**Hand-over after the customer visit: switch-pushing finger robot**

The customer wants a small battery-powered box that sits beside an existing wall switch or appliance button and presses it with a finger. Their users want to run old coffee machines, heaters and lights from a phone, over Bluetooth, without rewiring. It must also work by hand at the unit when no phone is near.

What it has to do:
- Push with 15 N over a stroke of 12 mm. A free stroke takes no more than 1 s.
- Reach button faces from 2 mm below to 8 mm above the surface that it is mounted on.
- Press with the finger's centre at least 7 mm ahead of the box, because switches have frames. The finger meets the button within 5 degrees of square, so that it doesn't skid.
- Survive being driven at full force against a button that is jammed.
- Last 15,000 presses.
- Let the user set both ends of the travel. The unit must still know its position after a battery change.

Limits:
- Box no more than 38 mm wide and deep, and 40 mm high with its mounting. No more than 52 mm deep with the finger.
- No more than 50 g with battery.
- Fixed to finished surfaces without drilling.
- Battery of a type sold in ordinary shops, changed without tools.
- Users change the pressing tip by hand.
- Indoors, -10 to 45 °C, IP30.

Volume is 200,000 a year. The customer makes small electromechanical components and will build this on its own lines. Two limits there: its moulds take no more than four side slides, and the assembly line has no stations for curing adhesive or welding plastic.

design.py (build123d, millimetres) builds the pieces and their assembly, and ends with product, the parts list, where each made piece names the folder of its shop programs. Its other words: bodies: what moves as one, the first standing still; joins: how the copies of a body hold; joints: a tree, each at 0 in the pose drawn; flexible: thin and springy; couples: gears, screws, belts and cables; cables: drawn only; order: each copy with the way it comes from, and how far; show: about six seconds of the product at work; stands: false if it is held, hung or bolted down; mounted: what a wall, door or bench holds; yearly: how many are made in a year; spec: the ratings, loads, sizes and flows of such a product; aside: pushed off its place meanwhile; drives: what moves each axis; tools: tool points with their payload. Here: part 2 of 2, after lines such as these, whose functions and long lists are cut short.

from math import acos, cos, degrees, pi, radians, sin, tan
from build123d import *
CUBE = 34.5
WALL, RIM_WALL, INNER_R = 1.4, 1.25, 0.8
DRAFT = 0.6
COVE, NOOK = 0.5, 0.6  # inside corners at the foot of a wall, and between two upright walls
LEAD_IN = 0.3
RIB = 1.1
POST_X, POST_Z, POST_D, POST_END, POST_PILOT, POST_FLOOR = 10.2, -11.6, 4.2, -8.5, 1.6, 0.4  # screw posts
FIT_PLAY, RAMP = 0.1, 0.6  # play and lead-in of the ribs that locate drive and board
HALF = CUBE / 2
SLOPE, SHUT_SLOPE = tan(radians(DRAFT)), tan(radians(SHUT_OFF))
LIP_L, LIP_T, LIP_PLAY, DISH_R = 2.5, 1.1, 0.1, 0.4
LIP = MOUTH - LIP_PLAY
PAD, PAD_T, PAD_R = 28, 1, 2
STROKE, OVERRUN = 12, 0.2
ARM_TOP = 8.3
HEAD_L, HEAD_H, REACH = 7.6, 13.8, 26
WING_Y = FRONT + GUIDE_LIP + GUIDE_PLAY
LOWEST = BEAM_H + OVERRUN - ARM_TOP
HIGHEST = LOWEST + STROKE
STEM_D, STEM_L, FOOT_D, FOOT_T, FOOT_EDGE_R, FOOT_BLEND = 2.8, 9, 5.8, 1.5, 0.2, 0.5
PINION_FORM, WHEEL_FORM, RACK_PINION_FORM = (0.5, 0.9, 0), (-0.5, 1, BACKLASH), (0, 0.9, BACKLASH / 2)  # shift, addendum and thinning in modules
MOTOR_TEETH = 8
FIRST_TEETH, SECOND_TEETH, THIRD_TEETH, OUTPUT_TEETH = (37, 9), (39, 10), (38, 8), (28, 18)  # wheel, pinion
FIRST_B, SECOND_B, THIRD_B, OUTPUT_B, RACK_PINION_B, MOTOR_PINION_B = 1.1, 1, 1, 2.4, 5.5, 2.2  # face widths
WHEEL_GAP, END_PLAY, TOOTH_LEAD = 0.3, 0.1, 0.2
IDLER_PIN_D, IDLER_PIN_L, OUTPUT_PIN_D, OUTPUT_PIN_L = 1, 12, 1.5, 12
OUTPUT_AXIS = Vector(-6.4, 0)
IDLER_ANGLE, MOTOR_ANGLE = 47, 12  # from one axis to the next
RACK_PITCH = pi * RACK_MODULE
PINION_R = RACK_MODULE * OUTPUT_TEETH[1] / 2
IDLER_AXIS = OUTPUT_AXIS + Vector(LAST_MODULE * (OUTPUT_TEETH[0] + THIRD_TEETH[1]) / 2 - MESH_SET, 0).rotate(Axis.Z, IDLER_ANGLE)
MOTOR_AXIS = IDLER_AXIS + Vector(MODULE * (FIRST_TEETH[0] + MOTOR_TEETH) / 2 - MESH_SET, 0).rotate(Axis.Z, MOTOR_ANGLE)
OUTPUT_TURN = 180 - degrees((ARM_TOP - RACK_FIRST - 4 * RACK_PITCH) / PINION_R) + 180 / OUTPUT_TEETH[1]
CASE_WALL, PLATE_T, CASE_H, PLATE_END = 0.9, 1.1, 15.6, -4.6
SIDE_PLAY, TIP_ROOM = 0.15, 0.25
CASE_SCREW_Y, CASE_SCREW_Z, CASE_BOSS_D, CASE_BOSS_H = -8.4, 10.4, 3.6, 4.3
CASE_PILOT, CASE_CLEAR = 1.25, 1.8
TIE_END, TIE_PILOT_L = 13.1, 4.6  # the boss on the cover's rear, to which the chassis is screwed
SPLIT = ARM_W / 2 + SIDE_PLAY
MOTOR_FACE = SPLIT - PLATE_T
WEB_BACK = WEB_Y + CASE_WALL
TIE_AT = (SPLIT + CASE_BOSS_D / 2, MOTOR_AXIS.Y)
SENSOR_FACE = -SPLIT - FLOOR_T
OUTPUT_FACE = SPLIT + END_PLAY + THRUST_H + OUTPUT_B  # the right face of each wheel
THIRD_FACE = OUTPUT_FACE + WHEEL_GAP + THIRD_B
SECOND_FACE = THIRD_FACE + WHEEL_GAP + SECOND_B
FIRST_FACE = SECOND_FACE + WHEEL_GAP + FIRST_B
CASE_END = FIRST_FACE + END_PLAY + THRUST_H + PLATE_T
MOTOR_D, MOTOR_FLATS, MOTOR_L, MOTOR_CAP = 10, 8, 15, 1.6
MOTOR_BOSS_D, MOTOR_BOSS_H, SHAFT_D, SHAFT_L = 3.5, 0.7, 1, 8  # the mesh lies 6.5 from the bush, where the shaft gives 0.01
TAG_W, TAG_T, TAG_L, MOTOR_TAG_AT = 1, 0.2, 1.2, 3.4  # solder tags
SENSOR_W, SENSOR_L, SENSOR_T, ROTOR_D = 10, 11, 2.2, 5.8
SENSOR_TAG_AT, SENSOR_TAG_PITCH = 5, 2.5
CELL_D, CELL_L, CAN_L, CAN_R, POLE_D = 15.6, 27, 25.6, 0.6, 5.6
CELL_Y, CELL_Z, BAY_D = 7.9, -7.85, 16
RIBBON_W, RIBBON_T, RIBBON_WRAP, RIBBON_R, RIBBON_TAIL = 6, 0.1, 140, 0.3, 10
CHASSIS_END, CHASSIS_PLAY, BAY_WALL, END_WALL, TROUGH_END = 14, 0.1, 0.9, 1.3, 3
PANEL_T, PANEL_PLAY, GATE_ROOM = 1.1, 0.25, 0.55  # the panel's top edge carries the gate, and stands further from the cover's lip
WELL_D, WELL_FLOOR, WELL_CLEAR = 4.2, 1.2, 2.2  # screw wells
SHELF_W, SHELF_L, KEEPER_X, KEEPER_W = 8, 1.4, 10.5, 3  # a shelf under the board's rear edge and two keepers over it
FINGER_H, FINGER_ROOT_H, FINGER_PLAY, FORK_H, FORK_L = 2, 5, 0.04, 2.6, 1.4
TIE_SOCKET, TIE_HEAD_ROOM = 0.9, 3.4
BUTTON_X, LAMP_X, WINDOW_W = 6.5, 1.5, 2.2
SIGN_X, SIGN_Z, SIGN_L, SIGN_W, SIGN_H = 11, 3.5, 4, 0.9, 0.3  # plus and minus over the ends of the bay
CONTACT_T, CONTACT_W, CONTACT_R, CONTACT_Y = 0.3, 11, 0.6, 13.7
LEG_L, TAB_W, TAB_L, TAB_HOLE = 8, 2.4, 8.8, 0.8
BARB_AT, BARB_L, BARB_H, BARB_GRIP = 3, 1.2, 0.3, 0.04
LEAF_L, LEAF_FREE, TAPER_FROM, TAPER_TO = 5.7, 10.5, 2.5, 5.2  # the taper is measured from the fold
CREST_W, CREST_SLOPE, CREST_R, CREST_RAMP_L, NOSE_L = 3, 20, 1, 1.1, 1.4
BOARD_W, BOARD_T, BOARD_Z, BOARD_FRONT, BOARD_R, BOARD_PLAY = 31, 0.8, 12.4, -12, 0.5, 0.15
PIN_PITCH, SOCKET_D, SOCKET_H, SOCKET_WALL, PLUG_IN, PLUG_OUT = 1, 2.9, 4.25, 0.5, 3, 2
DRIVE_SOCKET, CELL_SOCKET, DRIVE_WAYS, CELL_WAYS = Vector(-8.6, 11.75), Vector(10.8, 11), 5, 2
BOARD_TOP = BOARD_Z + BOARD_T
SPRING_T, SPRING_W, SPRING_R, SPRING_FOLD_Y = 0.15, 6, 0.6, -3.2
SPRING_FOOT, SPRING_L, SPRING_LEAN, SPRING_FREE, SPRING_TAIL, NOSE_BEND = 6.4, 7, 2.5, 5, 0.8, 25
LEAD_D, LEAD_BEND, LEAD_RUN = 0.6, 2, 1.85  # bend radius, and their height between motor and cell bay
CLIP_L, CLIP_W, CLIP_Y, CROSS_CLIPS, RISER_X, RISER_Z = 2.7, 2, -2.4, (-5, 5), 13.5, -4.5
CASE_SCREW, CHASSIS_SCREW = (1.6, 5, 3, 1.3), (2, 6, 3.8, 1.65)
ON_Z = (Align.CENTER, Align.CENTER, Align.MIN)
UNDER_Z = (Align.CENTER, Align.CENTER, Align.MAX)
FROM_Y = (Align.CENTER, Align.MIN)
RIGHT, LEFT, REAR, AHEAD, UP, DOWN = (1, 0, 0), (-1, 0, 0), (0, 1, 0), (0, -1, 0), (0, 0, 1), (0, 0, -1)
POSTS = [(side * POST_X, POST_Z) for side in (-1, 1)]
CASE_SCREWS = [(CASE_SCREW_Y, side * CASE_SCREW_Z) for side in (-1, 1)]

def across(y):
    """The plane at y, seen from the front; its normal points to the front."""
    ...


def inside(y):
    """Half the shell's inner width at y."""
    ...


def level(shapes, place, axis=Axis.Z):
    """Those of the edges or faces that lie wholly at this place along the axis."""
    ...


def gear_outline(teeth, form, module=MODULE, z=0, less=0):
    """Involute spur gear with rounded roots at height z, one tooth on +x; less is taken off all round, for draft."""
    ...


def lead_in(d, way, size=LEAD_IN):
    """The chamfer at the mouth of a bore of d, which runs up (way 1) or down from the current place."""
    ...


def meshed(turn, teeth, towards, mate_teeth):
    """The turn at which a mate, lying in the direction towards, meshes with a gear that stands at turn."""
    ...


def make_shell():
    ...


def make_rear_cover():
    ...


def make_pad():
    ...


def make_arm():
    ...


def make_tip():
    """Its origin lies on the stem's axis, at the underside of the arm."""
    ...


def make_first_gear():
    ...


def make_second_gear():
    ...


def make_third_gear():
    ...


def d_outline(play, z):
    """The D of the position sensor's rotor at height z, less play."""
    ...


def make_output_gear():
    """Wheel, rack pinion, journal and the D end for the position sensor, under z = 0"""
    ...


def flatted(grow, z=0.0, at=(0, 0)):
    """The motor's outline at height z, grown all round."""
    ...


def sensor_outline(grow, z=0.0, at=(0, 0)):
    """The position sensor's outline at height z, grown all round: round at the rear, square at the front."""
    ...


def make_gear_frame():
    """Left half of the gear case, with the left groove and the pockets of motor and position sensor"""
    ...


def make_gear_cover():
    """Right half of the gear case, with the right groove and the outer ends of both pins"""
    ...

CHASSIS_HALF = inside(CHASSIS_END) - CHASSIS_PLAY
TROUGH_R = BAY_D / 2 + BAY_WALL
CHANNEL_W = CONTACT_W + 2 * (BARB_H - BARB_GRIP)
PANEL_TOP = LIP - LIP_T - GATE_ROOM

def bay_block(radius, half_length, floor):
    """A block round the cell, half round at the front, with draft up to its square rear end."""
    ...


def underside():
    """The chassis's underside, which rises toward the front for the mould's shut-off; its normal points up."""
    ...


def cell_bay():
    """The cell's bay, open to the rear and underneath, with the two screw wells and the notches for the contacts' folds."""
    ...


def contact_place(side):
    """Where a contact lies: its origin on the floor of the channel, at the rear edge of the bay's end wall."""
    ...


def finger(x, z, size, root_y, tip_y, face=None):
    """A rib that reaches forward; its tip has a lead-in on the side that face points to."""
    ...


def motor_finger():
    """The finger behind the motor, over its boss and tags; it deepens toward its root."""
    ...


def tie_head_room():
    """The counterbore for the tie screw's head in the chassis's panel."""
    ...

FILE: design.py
def make_chassis():
    """Cell bay, rear panel, and the ribs that hold drive, motor, position sensor, board and leads in place"""
    panel_half, roof = LIP - LIP_T - PANEL_PLAY, CELL_Z + BAY_D / 2 + (CHASSIS_END - CELL_Y) * SLOPE
    block, bay, head_room, bracket = bay_block(TROUGH_R, CHASSIS_HALF, -CHASSIS_HALF), cell_bay(), tie_head_room(), motor_finger()
    trough_ribs = [
        # finger behind the position sensor
        finger(SENSOR_FACE - SENSOR_T - SIDE_PLAY - RIB / 2, -FINGER_H, (RIB, 2 * FINGER_H), CELL_Y, OUTPUT_AXIS.X + ROTOR_D / 2, RIGHT),
        # fork round the foot of the gear case
        finger(SPLIT, POST_Z, (2 * PLATE_T + RIB, RIB), TROUGH_END, PLATE_END),
        *[finger(SPLIT + side * (PLATE_T + FIT_PLAY + RIB / 2), POST_Z, (RIB, FORK_H), TROUGH_END, PLATE_END - FORK_L, (-side, 0, 0)) for side in (-1, 1)],
        # clips for the black lead across the bay's front, and for both cell leads up its right end
        *[finger(x, CELL_Z + side * (LEAD_D + BAY_WALL) / 2, (CLIP_W, BAY_WALL), TROUGH_END, CLIP_Y, (0, 0, -side)) for x in CROSS_CLIPS for side in (-1, 1)],
        *[finger(RISER_X + side * (LEAD_D + BAY_WALL / 2 + FINGER_PLAY), RISER_Z, (BAY_WALL, CLIP_W), TROUGH_END, CLIP_Y, (-side, 0, 0)) for side in (-1, 1)],
    ]
    panel_ribs = [
        # shelf under the board, and the keepers over its sockets
        finger(0, BOARD_Z - FINGER_PLAY - RIB / 2, (SHELF_W, RIB), CHASSIS_END, CHASSIS_END - SHELF_L, UP),
        *[finger(side * KEEPER_X, BOARD_TOP + FIT_PLAY + BAY_WALL / 2, (KEEPER_W, BAY_WALL), CHASSIS_END, CHASSIS_END - SHELF_L, DOWN) for side in (-1, 1)],
    ]
    with BuildPart() as chassis:
        add(block)
        split(bisect_by=underside())
        # screw wells
        with BuildSketch(across(POST_END)):
            with Locations(*POSTS):
                Circle(WELL_D / 2 + BAY_WALL)
        extrude(amount=POST_END - TROUGH_END, taper=-DRAFT)
        fillet(chassis.edges(Select.NEW), COVE)
        add(trough_ribs)
        add(bay, mode=Mode.SUBTRACT)
        with BuildSketch(across(POST_END)):
            with Locations(*POSTS):
                Circle(WELL_CLEAR / 2)
        extrude(amount=-WELL_FLOOR, mode=Mode.SUBTRACT)
        # channels for the contacts
        with Locations(contact_place(-1), contact_place(1)):
            Box(END_WALL, CUBE, CHANNEL_W, align=(Align.MIN, Align.CENTER, Align.CENTER), mode=Mode.SUBTRACT)
        # rear panel, with windows for the reset button and the lamp
        with BuildSketch(across(CHASSIS_END)) as panel:
            with Locations((0, roof)):
                Rectangle(2 * panel_half, PANEL_TOP - roof, align=FROM_Y)
            fillet(panel.vertices().group_by(Axis.Y)[-1], INNER_R)
            with Locations((BUTTON_X, PANEL_TOP), (LAMP_X, PANEL_TOP)):
                RectangleRounded(WINDOW_W, 2 * (PANEL_TOP - BOARD_Z - BOARD_T / 2), INNER_R, mode=Mode.SUBTRACT)
        extrude(amount=-PANEL_T)
        # cove at the panel's foot
        with BuildSketch(Plane.YZ) as cove:
            foot = (CHASSIS_END, roof + BAY_WALL)
            Polygon((CELL_Y, CELL_Z + TROUGH_R), (CHASSIS_END, roof), (CHASSIS_END + PANEL_T, foot[1]), (CHASSIS_END, foot[1] + 2 * COVE), foot, align=None)
            fillet(cove.vertices().sort_by_distance((*foot, 0))[0], COVE)
        extrude(amount=panel_half, both=True)
        add(bracket)
        fillet(level(chassis.faces(), CHASSIS_END, Axis.Y).sort_by(SortBy.AREA)[-1].inner_wires().edges(), COVE)
        add(panel_ribs)
        # polarity of the cell
        with BuildSketch(across(CHASSIS_END + PANEL_T)):
            with Locations((-SIGN_X, SIGN_Z), (SIGN_X, SIGN_Z)):
                Rectangle(SIGN_L, SIGN_W)
            with Locations((SIGN_X, SIGN_Z)):
                Rectangle(SIGN_W, SIGN_L)
        extrude(amount=-SIGN_H)
        # socket for the gear cover's tie boss
        socket_w, mouth = CASE_BOSS_D + FIT_PLAY, across(TIE_END - TIE_SOCKET)
        with BuildSketch(mouth):
            with Locations(TIE_AT):
                RectangleRounded(socket_w + 2 * BAY_WALL, socket_w + 2 * BAY_WALL, BAY_WALL)
        extrude(amount=TIE_END - TIE_SOCKET - CHASSIS_END)
        for grow, depth, taper in ((0, TIE_SOCKET, 0), (LEAD_IN, 2 * LEAD_IN, 45)):
            with BuildSketch(mouth):
                with Locations(TIE_AT):
                    Rectangle(socket_w + 2 * grow, socket_w + 2 * grow)
            extrude(amount=-depth, taper=taper, mode=Mode.SUBTRACT)
        with BuildSketch(across(TIE_END)):
            with Locations(TIE_AT):
                Circle(CASE_CLEAR / 2)
        extrude(amount=-PANEL_T, mode=Mode.SUBTRACT)
        add(head_room, mode=Mode.SUBTRACT)
    return chassis.part


TAB_HOLE_AT = TAB_W / 2 - LEG_L - TAB_L
LEG_EDGE = [  # one edge of a contact's outer leg, from its fold: a barb, then the solder tab
    (-BARB_AT, CONTACT_W / 2), (-BARB_AT - BARB_H, CONTACT_W / 2 + BARB_H), (-BARB_AT - BARB_L, CONTACT_W / 2 + BARB_H), (-BARB_AT - 2 * BARB_L, CONTACT_W / 2),
    (-LEG_L, TAB_W / 2), (-LEG_L - TAB_L, TAB_W / 2),
]
LEAF_BENDS = [(180, CONTACT_R, LEAF_L), (-CREST_SLOPE, CREST_R, CREST_RAMP_L), (2 * CREST_SLOPE, CREST_R, NOSE_L)]  # angle, inner radius and the flat after it


def make_contact():
    """A leaf that is folded over the end wall of the bay, with a crest that bears on the cell; it meets the wall before it is overbent"""
    with BuildPart() as contact:
        with BuildSketch():
            with BuildLine():
                start, heading = (CONTACT_T / 2, 0), (0, 1)
                for angle, radius, flat in LEAF_BENDS:
                    run = JernArc(start, heading, radius + CONTACT_T / 2, angle)
                    run = PolarLine(run @ 1, flat, direction=run % 1)
                    start, heading = run @ 1, run % 1
            trace(line_width=CONTACT_T)
        extrude(amount=CONTACT_W / 2, both=True)
        # the leaf tapers to the crest's width
        with BuildSketch(Plane.YZ):
            Polygon((-TAPER_FROM, CONTACT_W / 2), (-HALF, CONTACT_W / 2), (-HALF, CREST_W / 2), (-TAPER_TO, CREST_W / 2), align=None)
            mirror(about=Plane.XZ)
        extrude(amount=-HALF, mode=Mode.SUBTRACT)
        # outer leg
        with BuildSketch(Plane.YZ):
            Polygon((0, 0), (0, CONTACT_W / 2), *LEG_EDGE, (-LEG_L - TAB_L, 0), align=None)
            mirror(about=Plane.XZ)
            with Locations((TAB_HOLE_AT, 0)):
                Circle(TAB_HOLE / 2, mode=Mode.SUBTRACT)
        extrude(amount=CONTACT_T)
    return contact.part


def make_board():
    """Control board, notched to straddle the gear case"""
    with BuildPart() as board:
        with BuildSketch() as outline:
            with Locations((0, BOARD_FRONT)):
                Rectangle(BOARD_W, CHASSIS_END - FIT_PLAY - BOARD_FRONT, align=FROM_Y)
            with Locations((SENSOR_FACE - BOARD_PLAY, WEB_BACK + BOARD_PLAY)):
                Rectangle(SPLIT + PLATE_T - SENSOR_FACE + 2 * BOARD_PLAY, HALF, align=(Align.MIN, Align.MAX), mode=Mode.SUBTRACT)
            chamfer(outline.vertices().group_by(Axis.Y)[-1], LIP_L)  # clear of the cover's lip
            chamfer(outline.vertices().group_by(Axis.Y)[0], 2 * RAMP)
            fillet(outline.vertices(), BOARD_R)
        extrude(amount=BOARD_T)
    return board.part


SPRING_RISE = inside(SPRING_FOLD_Y + SPRING_L) - BOARD_TOP - SPRING_L * sin(radians(SPRING_LEAN)) - 2 * (SPRING_R + SPRING_T)  # the upright between its two bends


def make_touch_spring():
    """The touch electrode as fitted: its foot is soldered to the board, and its leaf lies under the ring"""
    middle = SPRING_R + SPRING_T / 2
    with BuildPart() as spring:
        with BuildSketch(Plane.YZ):
            with BuildLine():
                run = Line((SPRING_FOLD_Y + SPRING_FOOT, SPRING_T / 2), (SPRING_FOLD_Y, SPRING_T / 2))
                for bend, flat in ((90, SPRING_RISE), (90 - SPRING_LEAN, SPRING_L), (NOSE_BEND, SPRING_TAIL)):
                    run = JernArc(run @ 1, run % 1, middle, -bend)
                    run = PolarLine(run @ 1, flat, direction=run % 1)
            trace(line_width=SPRING_T)
        extrude(amount=SPRING_W / 2, both=True)
    return spring.part




def make_ribbon():
    """Its sticky end lies low in the trough; it runs round the front of the cell and out over it, and its tail is laid up the panel."""
    with BuildPart() as ribbon:
        with BuildSketch(Plane.YZ):
            with BuildLine():
                run = CenterArc((CELL_Y, CELL_Z), (BAY_D - RIBBON_T) / 2, 90 + RIBBON_WRAP, -RIBBON_WRAP)
                run = PolarLine(run @ 1, CHASSIS_END + PANEL_T - CELL_Y, direction=run % 1)
                run = JernArc(run @ 1, run % 1, RIBBON_R, 90)
                PolarLine(run @ 1, RIBBON_TAIL, direction=run % 1)
            trace(line_width=RIBBON_T)
        extrude(amount=RIBBON_W / 2, both=True)
    return ribbon.part


def plug_nose(ways, grow):
    """The keyed outline where a JST SH plug enters its socket."""
    with BuildSketch(Plane.XY.offset(-SOCKET_H)) as outline:
        Rectangle((ways + 1) * PIN_PITCH + 2 * grow, SOCKET_D - 2 * SOCKET_WALL + 2 * grow)
        with Locations((0, SOCKET_D / 2 - SOCKET_WALL)):
            with GridLocations((ways + 1) * PIN_PITCH, 0, 2, 1):
                Rectangle(2 * (LEAD_IN - grow), 2 * (SOCKET_WALL - grow), mode=Mode.SUBTRACT)
    return outline.sketch


def socket(ways):
    with BuildPart() as body:
        Box((ways + 2) * PIN_PITCH, SOCKET_D, SOCKET_H, align=UNDER_Z)
        extrude(plug_nose(ways, 0), amount=PLUG_IN, dir=(0, 0, 1), mode=Mode.SUBTRACT)
        with Locations((0, -SOCKET_D / 2, 0)):
            with GridLocations(PIN_PITCH, 0, ways, 1):
                Box(TAG_T, TAG_L, TAG_T, align=UNDER_Z)
    return body.part


def plug(ways):
    with BuildPart() as body:
        extrude(plug_nose(ways, 0.01), amount=PLUG_IN, dir=(0, 0, 1))
        with Locations((0, 0, -SOCKET_H)):
            Box((ways + 2) * PIN_PITCH, SOCKET_D - TAG_T, PLUG_OUT, align=UNDER_Z)
        with Locations((0, 0, -SOCKET_H - PLUG_OUT)):
            with GridLocations(PIN_PITCH, 0, ways, 1):
                Cylinder(LEAD_D / 2 + 0.05, PLUG_OUT / 2, align=ON_Z, mode=Mode.SUBTRACT)
    return body.part


def make_drive_socket():
    return socket(DRIVE_WAYS)


def make_drive_plug():
    return plug(DRIVE_WAYS)


def make_cell_socket():
    return socket(CELL_WAYS)


def make_cell_plug():
    return plug(CELL_WAYS)


def make_motor():
    with BuildPart() as motor:
        extrude(flatted(0), amount=MOTOR_L, dir=(0, 0, -1))
        chamfer(motor.faces().sort_by(Axis.Z)[-1].edges(), LEAD_IN)
        extrude(flatted(0, MOTOR_CAP - MOTOR_L), amount=TAG_T, dir=(0, 0, 1), mode=Mode.SUBTRACT)  # seam of the end cap
        extrude(flatted(-TAG_T, MOTOR_CAP - MOTOR_L), amount=TAG_T, dir=(0, 0, 1))
        Cylinder(MOTOR_BOSS_D / 2, MOTOR_BOSS_H, align=ON_Z)
        with Locations((0, 0, -MOTOR_L)):
            Cylinder(MOTOR_BOSS_D / 2, MOTOR_BOSS_H, align=UNDER_Z)
            with GridLocations(2 * MOTOR_TAG_AT, 0, 2, 1):
                Box(TAG_T, TAG_W, TAG_L, align=UNDER_Z)
        with Locations((0, 0, -MOTOR_L - MOTOR_BOSS_H)):
            Cylinder(SHAFT_D / 2 + 0.02, MOTOR_L + 2 * MOTOR_BOSS_H, align=ON_Z, mode=Mode.SUBTRACT)
    return motor.part


def make_motor_shaft():
    with BuildPart() as shaft:
        with Locations((0, 0, -MOTOR_L - MOTOR_BOSS_H)):
            Cylinder(SHAFT_D / 2, MOTOR_BOSS_H + MOTOR_L + SHAFT_L, align=ON_Z)
        chamfer(shaft.edges().filter_by(GeomType.CIRCLE), END_PLAY)
    return shaft.part


def make_motor_pinion():
    with BuildPart() as pinion:
        extrude(gear_outline(MOTOR_TEETH, PINION_FORM), amount=MOTOR_PINION_B, dir=(0, 0, -1))
        Cylinder(SHAFT_D / 2 - 0.01, MOTOR_PINION_B, align=UNDER_Z, mode=Mode.SUBTRACT)
        with Locations((0, 0, -MOTOR_PINION_B)):
            lead_in(SHAFT_D, 1)
    return pinion.part


def make_sensor():
    with BuildPart() as sensor:
        extrude(sensor_outline(0), amount=SENSOR_T, dir=(0, 0, -1))
        chamfer(sensor.faces().sort_by(Axis.Z)[-1].edges(), LEAD_IN)
        Cylinder(ROTOR_D / 2 + 0.03, SENSOR_T, align=UNDER_Z, mode=Mode.SUBTRACT)
        with Locations((-SENSOR_TAG_AT, 0, -SENSOR_T)):
            with GridLocations(0, SENSOR_TAG_PITCH, 1, 3):
                Box(TAG_T, TAG_W, TAG_L, align=UNDER_Z)
    return sensor.part


def make_sensor_rotor():
    with BuildPart() as rotor:
        Cylinder(ROTOR_D / 2, SENSOR_T, align=UNDER_Z)
        extrude(d_outline(0, 0), amount=SENSOR_T, dir=(0, 0, -1), mode=Mode.SUBTRACT)
    return rotor.part


def dowel(d, length):
    with BuildPart() as pin:
        Cylinder(d / 2, length, align=ON_Z)
        chamfer(pin.edges().filter_by(GeomType.CIRCLE), LEAD_IN)
    return pin.part


def make_idler_pin():
    return dowel(IDLER_PIN_D, IDLER_PIN_L)


def make_output_pin():
    return dowel(OUTPUT_PIN_D, OUTPUT_PIN_L)


def tapping_screw(d, length, head_d, head_h):
    with BuildPart() as screw:
        with BuildSketch(Plane.XZ) as half_section:
            Polygon((0, -length), (d / 10, -length), (d / 2, 0.8 * d - length), (d / 2, 0), (head_d / 2, 0), (head_d / 2, head_h), (0, head_h), align=None)
            fillet(half_section.vertices().sort_by_distance((head_d, head_d, 0))[0], head_h / 2)
        revolve(axis=Axis.Z)
        with BuildSketch(Plane.XY.offset(head_h)):
            Rectangle(d, d / 4)
            Rectangle(d / 4, d)
        extrude(amount=-head_h / 2, mode=Mode.SUBTRACT)
    return screw.part


def make_case_screw():
    return tapping_screw(*CASE_SCREW)


def make_chassis_screw():
    return tapping_screw(*CHASSIS_SCREW)


def make_cell():
    with BuildPart() as cell:
        Cylinder(CELL_D / 2, CAN_L, align=ON_Z)
        fillet(cell.edges().filter_by(GeomType.CIRCLE), CAN_R)
        Cylinder(POLE_D / 2, CELL_L, align=ON_Z)
        fillet(cell.faces().sort_by(Axis.Z)[-1].edges(), LEAD_IN)
    return cell.part


# Places
MIDDLE = PAD_T + HALF
BODY = Pos(0, 0, MIDDLE)
DRIVE = BODY * Plane.YZ.location
CASE_SCREW_PLACES = [*[DRIVE * Pos(y, z, SPLIT + PLATE_T) for y, z in CASE_SCREWS],  # two close the case, one ties it to the chassis
                     BODY * Pos(TIE_AT[0], TIE_END + PANEL_T, TIE_AT[1]) * Rot(-90, 0, 0)]
THIRD_TURN = meshed(OUTPUT_TURN, OUTPUT_TEETH[0], IDLER_ANGLE, THIRD_TEETH[1])
SECOND_TURN = meshed(THIRD_TURN, THIRD_TEETH[0], IDLER_ANGLE + 180, SECOND_TEETH[1])
FIRST_TURN = meshed(SECOND_TURN, SECOND_TEETH[0], IDLER_ANGLE, FIRST_TEETH[1])
MOTOR_TURN = meshed(FIRST_TURN, FIRST_TEETH[0], MOTOR_ANGLE, MOTOR_TEETH)


def on_axis(axis, x, turn=0):
    """The place on an axis of the drive, x to the right of the middle."""
    return DRIVE * Pos(axis.X, axis.Y, x) * Rot(0, 0, turn)

if __name__ == "__main__":
    contact, case_screw, chassis_screw = make_contact(), make_case_screw(), make_chassis_screw()
    assembly = Compound(children=[
        BODY * make_shell(),  # Shell-1
        BODY * make_rear_cover(),  # Rear cover-1
        Location() * make_pad(),  # Mounting pad-1
        DRIVE * Pos(0, ARM_TOP) * make_arm(),  # Arm-1
        BODY * Pos(0, -REACH, ARM_TOP - HEAD_H) * make_tip(),  # Tip-1
        DRIVE * make_gear_frame(),  # Gear frame-1
        DRIVE * make_gear_cover(),  # Gear cover-1
        *[place * case_screw for place in CASE_SCREW_PLACES],  # Case screw
        on_axis(MOTOR_AXIS, MOTOR_FACE) * make_motor(),  # Motor-1
        on_axis(MOTOR_AXIS, MOTOR_FACE) * make_motor_shaft(),  # Motor shaft-1
        on_axis(MOTOR_AXIS, MOTOR_FACE + SHAFT_L, MOTOR_TURN) * make_motor_pinion(),  # Motor pinion-1
        on_axis(IDLER_AXIS, FIRST_FACE, FIRST_TURN) * make_first_gear(),  # First gear-1
        on_axis(OUTPUT_AXIS, SECOND_FACE, SECOND_TURN) * make_second_gear(),  # Second gear-1
        on_axis(IDLER_AXIS, THIRD_FACE, THIRD_TURN) * make_third_gear(),  # Third gear-1
        on_axis(OUTPUT_AXIS, OUTPUT_FACE, OUTPUT_TURN) * make_output_gear(),  # Output gear-1
        on_axis(IDLER_AXIS, CASE_END - IDLER_PIN_L) * make_idler_pin(),  # Idler pin-1
        on_axis(OUTPUT_AXIS, CASE_END - OUTPUT_PIN_L) * make_output_pin(),  # Output pin-1
        on_axis(OUTPUT_AXIS, SENSOR_FACE) * make_sensor(),  # Position sensor-1
        on_axis(OUTPUT_AXIS, SENSOR_FACE, OUTPUT_TURN) * make_sensor_rotor(),  # Sensor rotor-1
        BODY * make_chassis(),  # Chassis-1
        *[BODY * Pos(x, POST_END + WELL_FLOOR, z) * Rot(-90, 0, 0) * chassis_screw for x, z in POSTS],  # Chassis screw
        *[BODY * contact_place(side) * contact for side in (-1, 1)],  # Cell contact
        BODY * make_ribbon(),  # Pull ribbon-1
        BODY * Pos(-CELL_L / 2, CELL_Y, CELL_Z) * Rot(0, 90, 0) * make_cell(),  # Cell-1
        BODY * Pos(0, 0, BOARD_Z) * make_board(),  # Board-1
        BODY * Pos(0, 0, BOARD_TOP) * make_touch_spring(),  # Touch spring-1
        BODY * Pos(DRIVE_SOCKET.X, DRIVE_SOCKET.Y, BOARD_Z) * make_drive_socket(),  # Drive socket-1
        BODY * Pos(DRIVE_SOCKET.X, DRIVE_SOCKET.Y, BOARD_Z) * make_drive_plug(),  # Drive plug-1
        BODY * Pos(CELL_SOCKET.X, CELL_SOCKET.Y, BOARD_Z) * make_cell_socket(),  # Cell socket-1
        BODY * Pos(CELL_SOCKET.X, CELL_SOCKET.Y, BOARD_Z) * make_cell_plug(),  # Cell plug-1
    ])


def hinge(name, body, axis):
    return {"name": name, "type": "hinge", "on": "body", "moves": body, "at": [0, axis.X, MIDDLE + axis.Y], "axis": [1, 0, 0]}


PLUG_END = BOARD_Z - SOCKET_H - PLUG_OUT + LEAD_D


def way(socket_at, ways, k):
    """The place of a plug's way k, counted from the left."""
    return socket_at + Vector((k - (ways - 1) / 2) * PIN_PITCH, 0)


def lead(colour, start, points):
    """A lead that leaves a plug downward at start and goes on through points (x, y, z, direction)."""
    points = [(start.X, start.Y, PLUG_END, DOWN), (start.X, start.Y, LEAD_RUN + LEAD_BEND, DOWN), *points]
    return {"d": LEAD_D, "finish": f"{colour} plastic", "through": [["body", [px, py, MIDDLE + pz], list(heading)] for px, py, pz, heading in points]}


def motor_lead(colour, k, side):
    """Under the motor, and up to one of its tags."""
    start = way(DRIVE_SOCKET, DRIVE_WAYS, k) + Vector(0, 0, LEAD_RUN)
    end = Vector(MOTOR_FACE - MOTOR_L - TAG_L + LEAD_D / 2, MOTOR_AXIS.X + side * MOTOR_TAG_AT, LEAD_RUN)
    heading = (end - start).normalized()
    level = [(start + end) / 2] if (end - start).length < 3 * LEAD_BEND else [start + heading * LEAD_BEND, end - heading * LEAD_BEND]
    return lead(colour, start, [*[(*point, heading) for point in level], (end.X, end.Y, LEAD_RUN + LEAD_BEND, UP), (end.X, end.Y, MOTOR_AXIS.Y - TAG_W / 2, UP)])


def sensor_lead(colour, k):
    """Forward under the motor and through the frame's clip, to tag k of the position sensor."""
    start, tag_x = way(DRIVE_SOCKET, DRIVE_WAYS, 2 + k), SENSOR_FACE - SENSOR_T - TAG_L / 2
    lane = tag_x - (2 - k) * LEAD_D
    return lead(colour, start, [(start.X, start.Y - LEAD_BEND, LEAD_RUN, AHEAD), (lane, LEAD_BEND, LEAD_RUN, AHEAD), (lane, OUTPUT_AXIS.X + ROTOR_D / 2, LEAD_RUN, AHEAD),
                                (tag_x, OUTPUT_AXIS.X - SENSOR_TAG_AT + TAG_T / 2, (k - 1) * SENSOR_TAG_PITCH, AHEAD)])


def cell_lead(colour, side):
    """Down the right end of the bay and through its clip; the red one turns out to the near contact, the black one crosses to the far one."""
    start, lane, tab_y = way(CELL_SOCKET, CELL_WAYS, (side + 1) // 2), RISER_X + side * LEAD_D / 2, CONTACT_Y + TAB_HOLE_AT
    heading, front = Vector(AHEAD).rotate(Axis.Z, 35), CELL_Y - TROUGH_R - LEAD_D / 2 - FIT_PLAY
    slant = Vector(0, -1, -1).normalized()
    shoulder = Vector(lane, CELL_Y, CELL_Z) + slant.rotate(Axis.X, -90) * (CELL_Y - front)
    points = [(*(start + Vector(0, 0, LEAD_RUN) + heading * LEAD_BEND), heading), (*shoulder, slant), (lane, front, CELL_Z + LEAD_BEND, DOWN)]
    if side < 0:
        points += [(lane - LEAD_BEND, front, CELL_Z, LEFT), (-POST_X, front, CELL_Z, LEFT)]
    return lead(colour, start, [*points, (side * (inside(tab_y) - CHASSIS_PLAY - CONTACT_T / 2), tab_y, CELL_Z, (side, 0, 0))])


PUSH, FOOT = 15, [0, -REACH, MIDDLE + ARM_TOP - HEAD_H - STEM_L - FOOT_T]  # newtons, and where they act
MOTOR_NAME = "brushed DC motor M20, 8 x 10 x 15, 3 V, 14000 rpm, 3.3 ohm, 1.55 mN m and 0.9 A at stall"
SENSOR_NAME = "hollow-shaft potentiometer 10k, 10 x 11 x 2.2, D bore 4"

product = {
    "name": "Switch-pushing finger robot",
    "yearly": 200000,
    "pieces": {
        "Shell": {"folder": "shell", "material": "ABS", "finish": "black plastic"},
        "Rear cover": {"folder": "rear_cover", "material": "ABS", "finish": "black plastic"},
        "Mounting pad": {"folder": "mounting_pad", "material": "foam", "finish": "dark grey plastic"},  # double-sided acrylic foam tape
        "Arm": {"folder": "arm", "material": "acetal (POM)", "finish": "black plastic"},
        "Tip": {"folder": "tip", "material": "PA6", "finish": "black plastic"},
        "Gear frame": {"folder": "gear_frame", "material": "PA6-GF30", "finish": "black plastic"},
        "Gear cover": {"folder": "gear_cover", "material": "PA6-GF30", "finish": "black plastic"},
        "First gear": {"folder": "first_gear", "material": "acetal (POM)", "finish": "white plastic"},
        "Second gear": {"folder": "second_gear", "material": "alloy steel 42CrMo4", "finish": "steel"},
        "Third gear": {"folder": "third_gear", "material": "alloy steel 42CrMo4", "finish": "steel"},
        "Output gear": {"folder": "output_gear", "material": "alloy steel 42CrMo4", "finish": "steel"},
        "Chassis": {"folder": "chassis", "material": "ABS", "finish": "black plastic"},
        "Cell contact": {"folder": "cell_contact", "material": "phosphor bronze", "finish": "nickel", "flexible": True},
        "Board": {"folder": "board", "material": "FR4", "finish": "green plastic"},
        "Touch spring": {"folder": "touch_spring", "material": "phosphor bronze", "finish": "nickel", "flexible": True},
        "Motor": {"bought": MOTOR_NAME, "material": "steel", "finish": "zinc steel", "grams": 3.7},
        "Motor shaft": {"bought": MOTOR_NAME, "material": "steel", "finish": "steel", "grams": 0.2},
        "Motor pinion": {"bought": "brass motor pinion, module 0.3, 8 teeth, for a 1 mm shaft", "material": "brass", "finish": "brass", "grams": 0.1},
        "Position sensor": {"bought": SENSOR_NAME, "material": "PBT", "finish": "#2f4f8f plastic", "grams": 0.3},
        "Sensor rotor": {"bought": SENSOR_NAME, "material": "acetal", "finish": "white plastic", "grams": 0.05},
        "Idler pin": {"bought": f"hardened and ground gear pin {IDLER_PIN_D} x {IDLER_PIN_L}", "material": "bearing steel 100Cr6", "finish": "steel", "grams": 0.07},
        "Output pin": {"bought": f"hardened and ground gear pin {OUTPUT_PIN_D} x {OUTPUT_PIN_L}", "material": "bearing steel 100Cr6", "finish": "steel", "grams": 0.17},
        "Case screw": {"bought": f"TAPPING {CASE_SCREW[0]}x{CASE_SCREW[1]}"},
        "Chassis screw": {"bought": f"TAPPING {CHASSIS_SCREW[0]}x{CHASSIS_SCREW[1]}"},
        "Cell": {"bought": "lithium cell CR2, 3 V, 0.8 Ah", "material": "nickel steel can with filling", "finish": "steel", "grams": 11},
        "Pull ribbon": {"bought": f"polyester pull ribbon {RIBBON_W} x {RIBBON_T} with a self-adhesive end", "material": "PET", "finish": "red plastic", "grams": 0.03, "flexible": True},
        "Drive socket": {"bought": "JST SH socket BM05B-SRSS-TB, 5 ways, 1 A", "material": "nylon", "finish": "#efe9d6 plastic", "grams": 0.1},
        "Drive plug": {"bought": "JST SH plug SHR-05V-S-B with crimped leads, 1 A", "material": "nylon", "finish": "white plastic", "grams": 0.25},
        "Cell socket": {"bought": "JST SH socket BM02B-SRSS-TB, 2 ways, 1 A", "material": "nylon", "finish": "#efe9d6 plastic", "grams": 0.06},
        "Cell plug": {"bought": "JST SH plug SHR-02V-S-B with crimped leads, 1 A", "material": "nylon", "finish": "white plastic", "grams": 0.15},
    },
    "bodies": {
        "body": ["Shell-1"],
        "arm": ["Arm-1", "Tip-1"],
        "output gear": ["Output gear-1", "Sensor rotor-1"],
        "third gear": ["Third gear-1"],
        "second gear": ["Second gear-1"],
        "first gear": ["First gear-1"],
        "rotor": ["Motor shaft-1", "Motor pinion-1"],
    },
    "joins": [
        ["Mounting pad-1", "Shell-1", "glue"],  # the tape's own adhesive
        ["Rear cover-1", "Shell-1", "snap"],
        ["Tip-1", "Arm-1", "snap"],  # it slides in freely, clicks past the pip with about 3 N, and is pulled out to change it
        ["Motor-1", "Gear frame-1", "press"],  # on four crush ribs; its flats take the torque, and a finger of the chassis backs it
        ["Motor pinion-1", "Motor shaft-1", "press"],
        ["Idler pin-1", "Gear frame-1", "press"],  # lightly, so that it stands upright; two blind seats shut it in
        ["Position sensor-1", "Gear frame-1", "press"],  # between two crush ribs only, and backed by a finger of the chassis
        ["Pull ribbon-1", "Chassis-1", "glue"],
        ["Cell contact-1", "Chassis-1", "press"],
        ["Cell contact-2", "Chassis-1", "press"],
        ["Touch spring-1", "Board-1", "solder"],
        ["Drive socket-1", "Board-1", "solder"],
        ["Cell socket-1", "Board-1", "solder"],
        ["Drive plug-1", "Drive socket-1", "press"],  # both plugs hold by their friction lock, and pull out
        ["Cell plug-1", "Cell socket-1", "press"],
    ],
    "joints": [
        {"name": "press", "type": "slide", "on": "body", "moves": "arm", "at": [0, WING_Y, MIDDLE], "axis": UP, "range": [LOWEST, HIGHEST]},
        hinge("output", "output gear", OUTPUT_AXIS),
        hinge("third", "third gear", IDLER_AXIS),
        hinge("second", "second gear", OUTPUT_AXIS),
        hinge("first", "first gear", IDLER_AXIS),
        hinge("motor", "rotor", MOTOR_AXIS),
    ],
    "couples": [
        {"follows": "output", "drive": "press", "ratio": -degrees(1 / PINION_R), "between": ["Output gear-1", "Arm-1"]},
        {"follows": "third", "drive": "output", "ratio": -OUTPUT_TEETH[0] / THIRD_TEETH[1], "between": ["Third gear-1", "Output gear-1"]},
        {"follows": "second", "drive": "third", "ratio": -THIRD_TEETH[0] / SECOND_TEETH[1], "between": ["Second gear-1", "Third gear-1"]},
        {"follows": "first", "drive": "second", "ratio": -SECOND_TEETH[0] / FIRST_TEETH[1], "between": ["First gear-1", "Second gear-1"]},
        {"follows": "motor", "drive": "first", "ratio": -FIRST_TEETH[0] / MOTOR_TEETH, "between": ["Motor pinion-1", "First gear-1"]},
    ],
    # Behind 1 ohm of cell, fuse, bridge and shunt the motor stalls at 0.7 A and 1.2 mN m: x 267 x 0.9 a stage = 0.21 N m; on the 4.5 mm pinion,
    # at 60% in the slide, 26 N and more. A part-used cell (2.8 V, 1.2 ohm) still gives 21 N. The speed is that without load.
    "drives": [{"joint": "press", "by": ["Motor-1", "Motor shaft-1"], "rated": PUSH, "peak": 26, "speed": 24}],
    "tools": [{"on": "Tip-1", "at": FOOT, "payload_kg": 1.5}],
    # One rail: 3 V from the CR2 cell, through the cell plug (1 A), a resettable fuse and a reverse-polarity transistor, for radio, touch chip, lamp and
    # the H-bridge (four transistors of 4 A, each gate on its own pin). It carries 0.4 A at the rated push and 0.7 A at stall, where it falls to 2.5 V, or to
    # 2.2 V with a part-used cell; chips and bridge work down to 1.8 V.
    # Position sensor: ground, wiper and supply on ways 3 to 5 of the drive plug. Motor: the bridge on ways 1 and 2; a shunt in its supply tells a stall.
    # Touch spring, reset button and pairing lamp are on the board; button and lamp show when the rear cover is off. The antenna lies at the front left.
    # There is no brake and no stop button: friction in the train holds the arm, and the cell comes out.
    "cables": [
        cell_lead("red", 1),
        cell_lead("black", -1),
        motor_lead("red", 0, 1),
        motor_lead("blue", 1, -1),
        sensor_lead("black", 0),
        sensor_lead("yellow", 1),
        sensor_lead("orange", 2),
    ],
    "order": [
        {"put": ["Gear frame-1"]},
        {"put": ["Motor-1", "Motor shaft-1"], "from": LEFT, "travel": 20},
        # the frame now lies on its left side in a nest, with an anvil under the motor's shaft and a D socket for the output gear
        {"put": ["Idler pin-1"], "from": RIGHT, "travel": 6},
        {"put": ["Arm-1"], "from": RIGHT, "travel": 14},  # parked against the upper end of its groove
        {"put": ["Output gear-1"], "from": RIGHT, "travel": 20},  # mark to mark, which centres the position sensor's track on the stroke
        {"put": ["Output pin-1"], "from": RIGHT, "travel": 8},
        {"put": ["Third gear-1"], "from": RIGHT, "travel": 10},
        {"put": ["Motor pinion-1"], "from": RIGHT, "travel": 6},  # until the ram stops on the shaft's end
        {"put": ["Second gear-1"], "from": RIGHT, "travel": 8},
        {"put": ["First gear-1"], "from": RIGHT, "travel": 6},
        {"put": ["Gear cover-1"], "from": RIGHT, "travel": 12},
        {"put": ["Case screw-1", "Case screw-2"], "from": RIGHT, "travel": 14},
        {"put": ["Position sensor-1", "Sensor rotor-1"], "from": LEFT, "travel": 10},  # then the drive plug's five leads are soldered on, and clipped
        {"group": "board", "steps": [
            {"put": ["Board-1"]},
            {"put": ["Drive socket-1", "Cell socket-1"], "from": DOWN, "travel": 5},
            {"put": ["Touch spring-1"], "from": UP, "travel": 5},
        ]},
        {"put": ["@board"], "from": REAR, "travel": 27},  # along the top of the gear case, and under its lip
        {"put": ["Drive plug-1"], "path": [[0, 0, -3.5], [0, 8, 0]]},
        {"group": "chassis", "steps": [
            {"put": ["Chassis-1"]},
            {"put": ["Pull ribbon-1"], "from": REAR, "travel": 17},
            {"put": ["Cell contact-1", "Cell contact-2"], "from": REAR, "travel": 20},  # then the cell plug's two leads are soldered on, and clipped
        ]},
        {"put": ["@chassis"], "from": REAR, "travel": 25},
        {"put": ["Case screw-3"], "from": REAR, "travel": 8},
        {"put": ["Cell plug-1"], "path": [[0, 0, -3.5], [8, 0, 0]]},  # the unit is now whole, and is run on the bench
        {"put": ["Shell-1"], "from": AHEAD, "travel": 46, "aside": {"Arm-1": [0, 0, 4 * RACK_PITCH]}},  # the arm is run up, so that its head passes the slot
        {"put": ["Chassis screw-1", "Chassis screw-2"], "from": REAR, "travel": 30},
        {"put": ["Tip-1"], "from": RIGHT, "travel": 8},
        {"put": ["Cell-1"], "from": REAR, "travel": 17},
        {"put": ["Rear cover-1"], "from": REAR, "travel": 5},
        {"put": ["Mounting pad-1"], "from": DOWN, "travel": 5},
    ],
    "show": [
        {"move": {"press": HIGHEST}, "seconds": 0.8},
        {"move": {"press": LOWEST}, "seconds": 1},
        {"move": {"press": HIGHEST}, "seconds": 1},
        {"move": {"press": LOWEST}, "seconds": 1},
        {"move": {"press": HIGHEST}, "seconds": 1},
        {"move": {"press": 0}, "seconds": 1},
    ],
    "stands": False,
    "mounted": ["Mounting pad-1"],
    "spec": {
        "size": [CUBE, HALF + REACH + HEAD_L / 2, CUBE + PAD_T], "grams": 43, "volts": 3, "ip": 20,
        "work": [{"drive": "motor", "by": "motor", "out": "press", "travel": STROKE, "newtons": PUSH, "rated": 1.2}],  # rated: the motor's stall torque on the cell; the push takes half of it
        "loads": [{"on": "Tip-1", "newtons": PUSH, "way": UP, "at": FOOT}],
    },
}
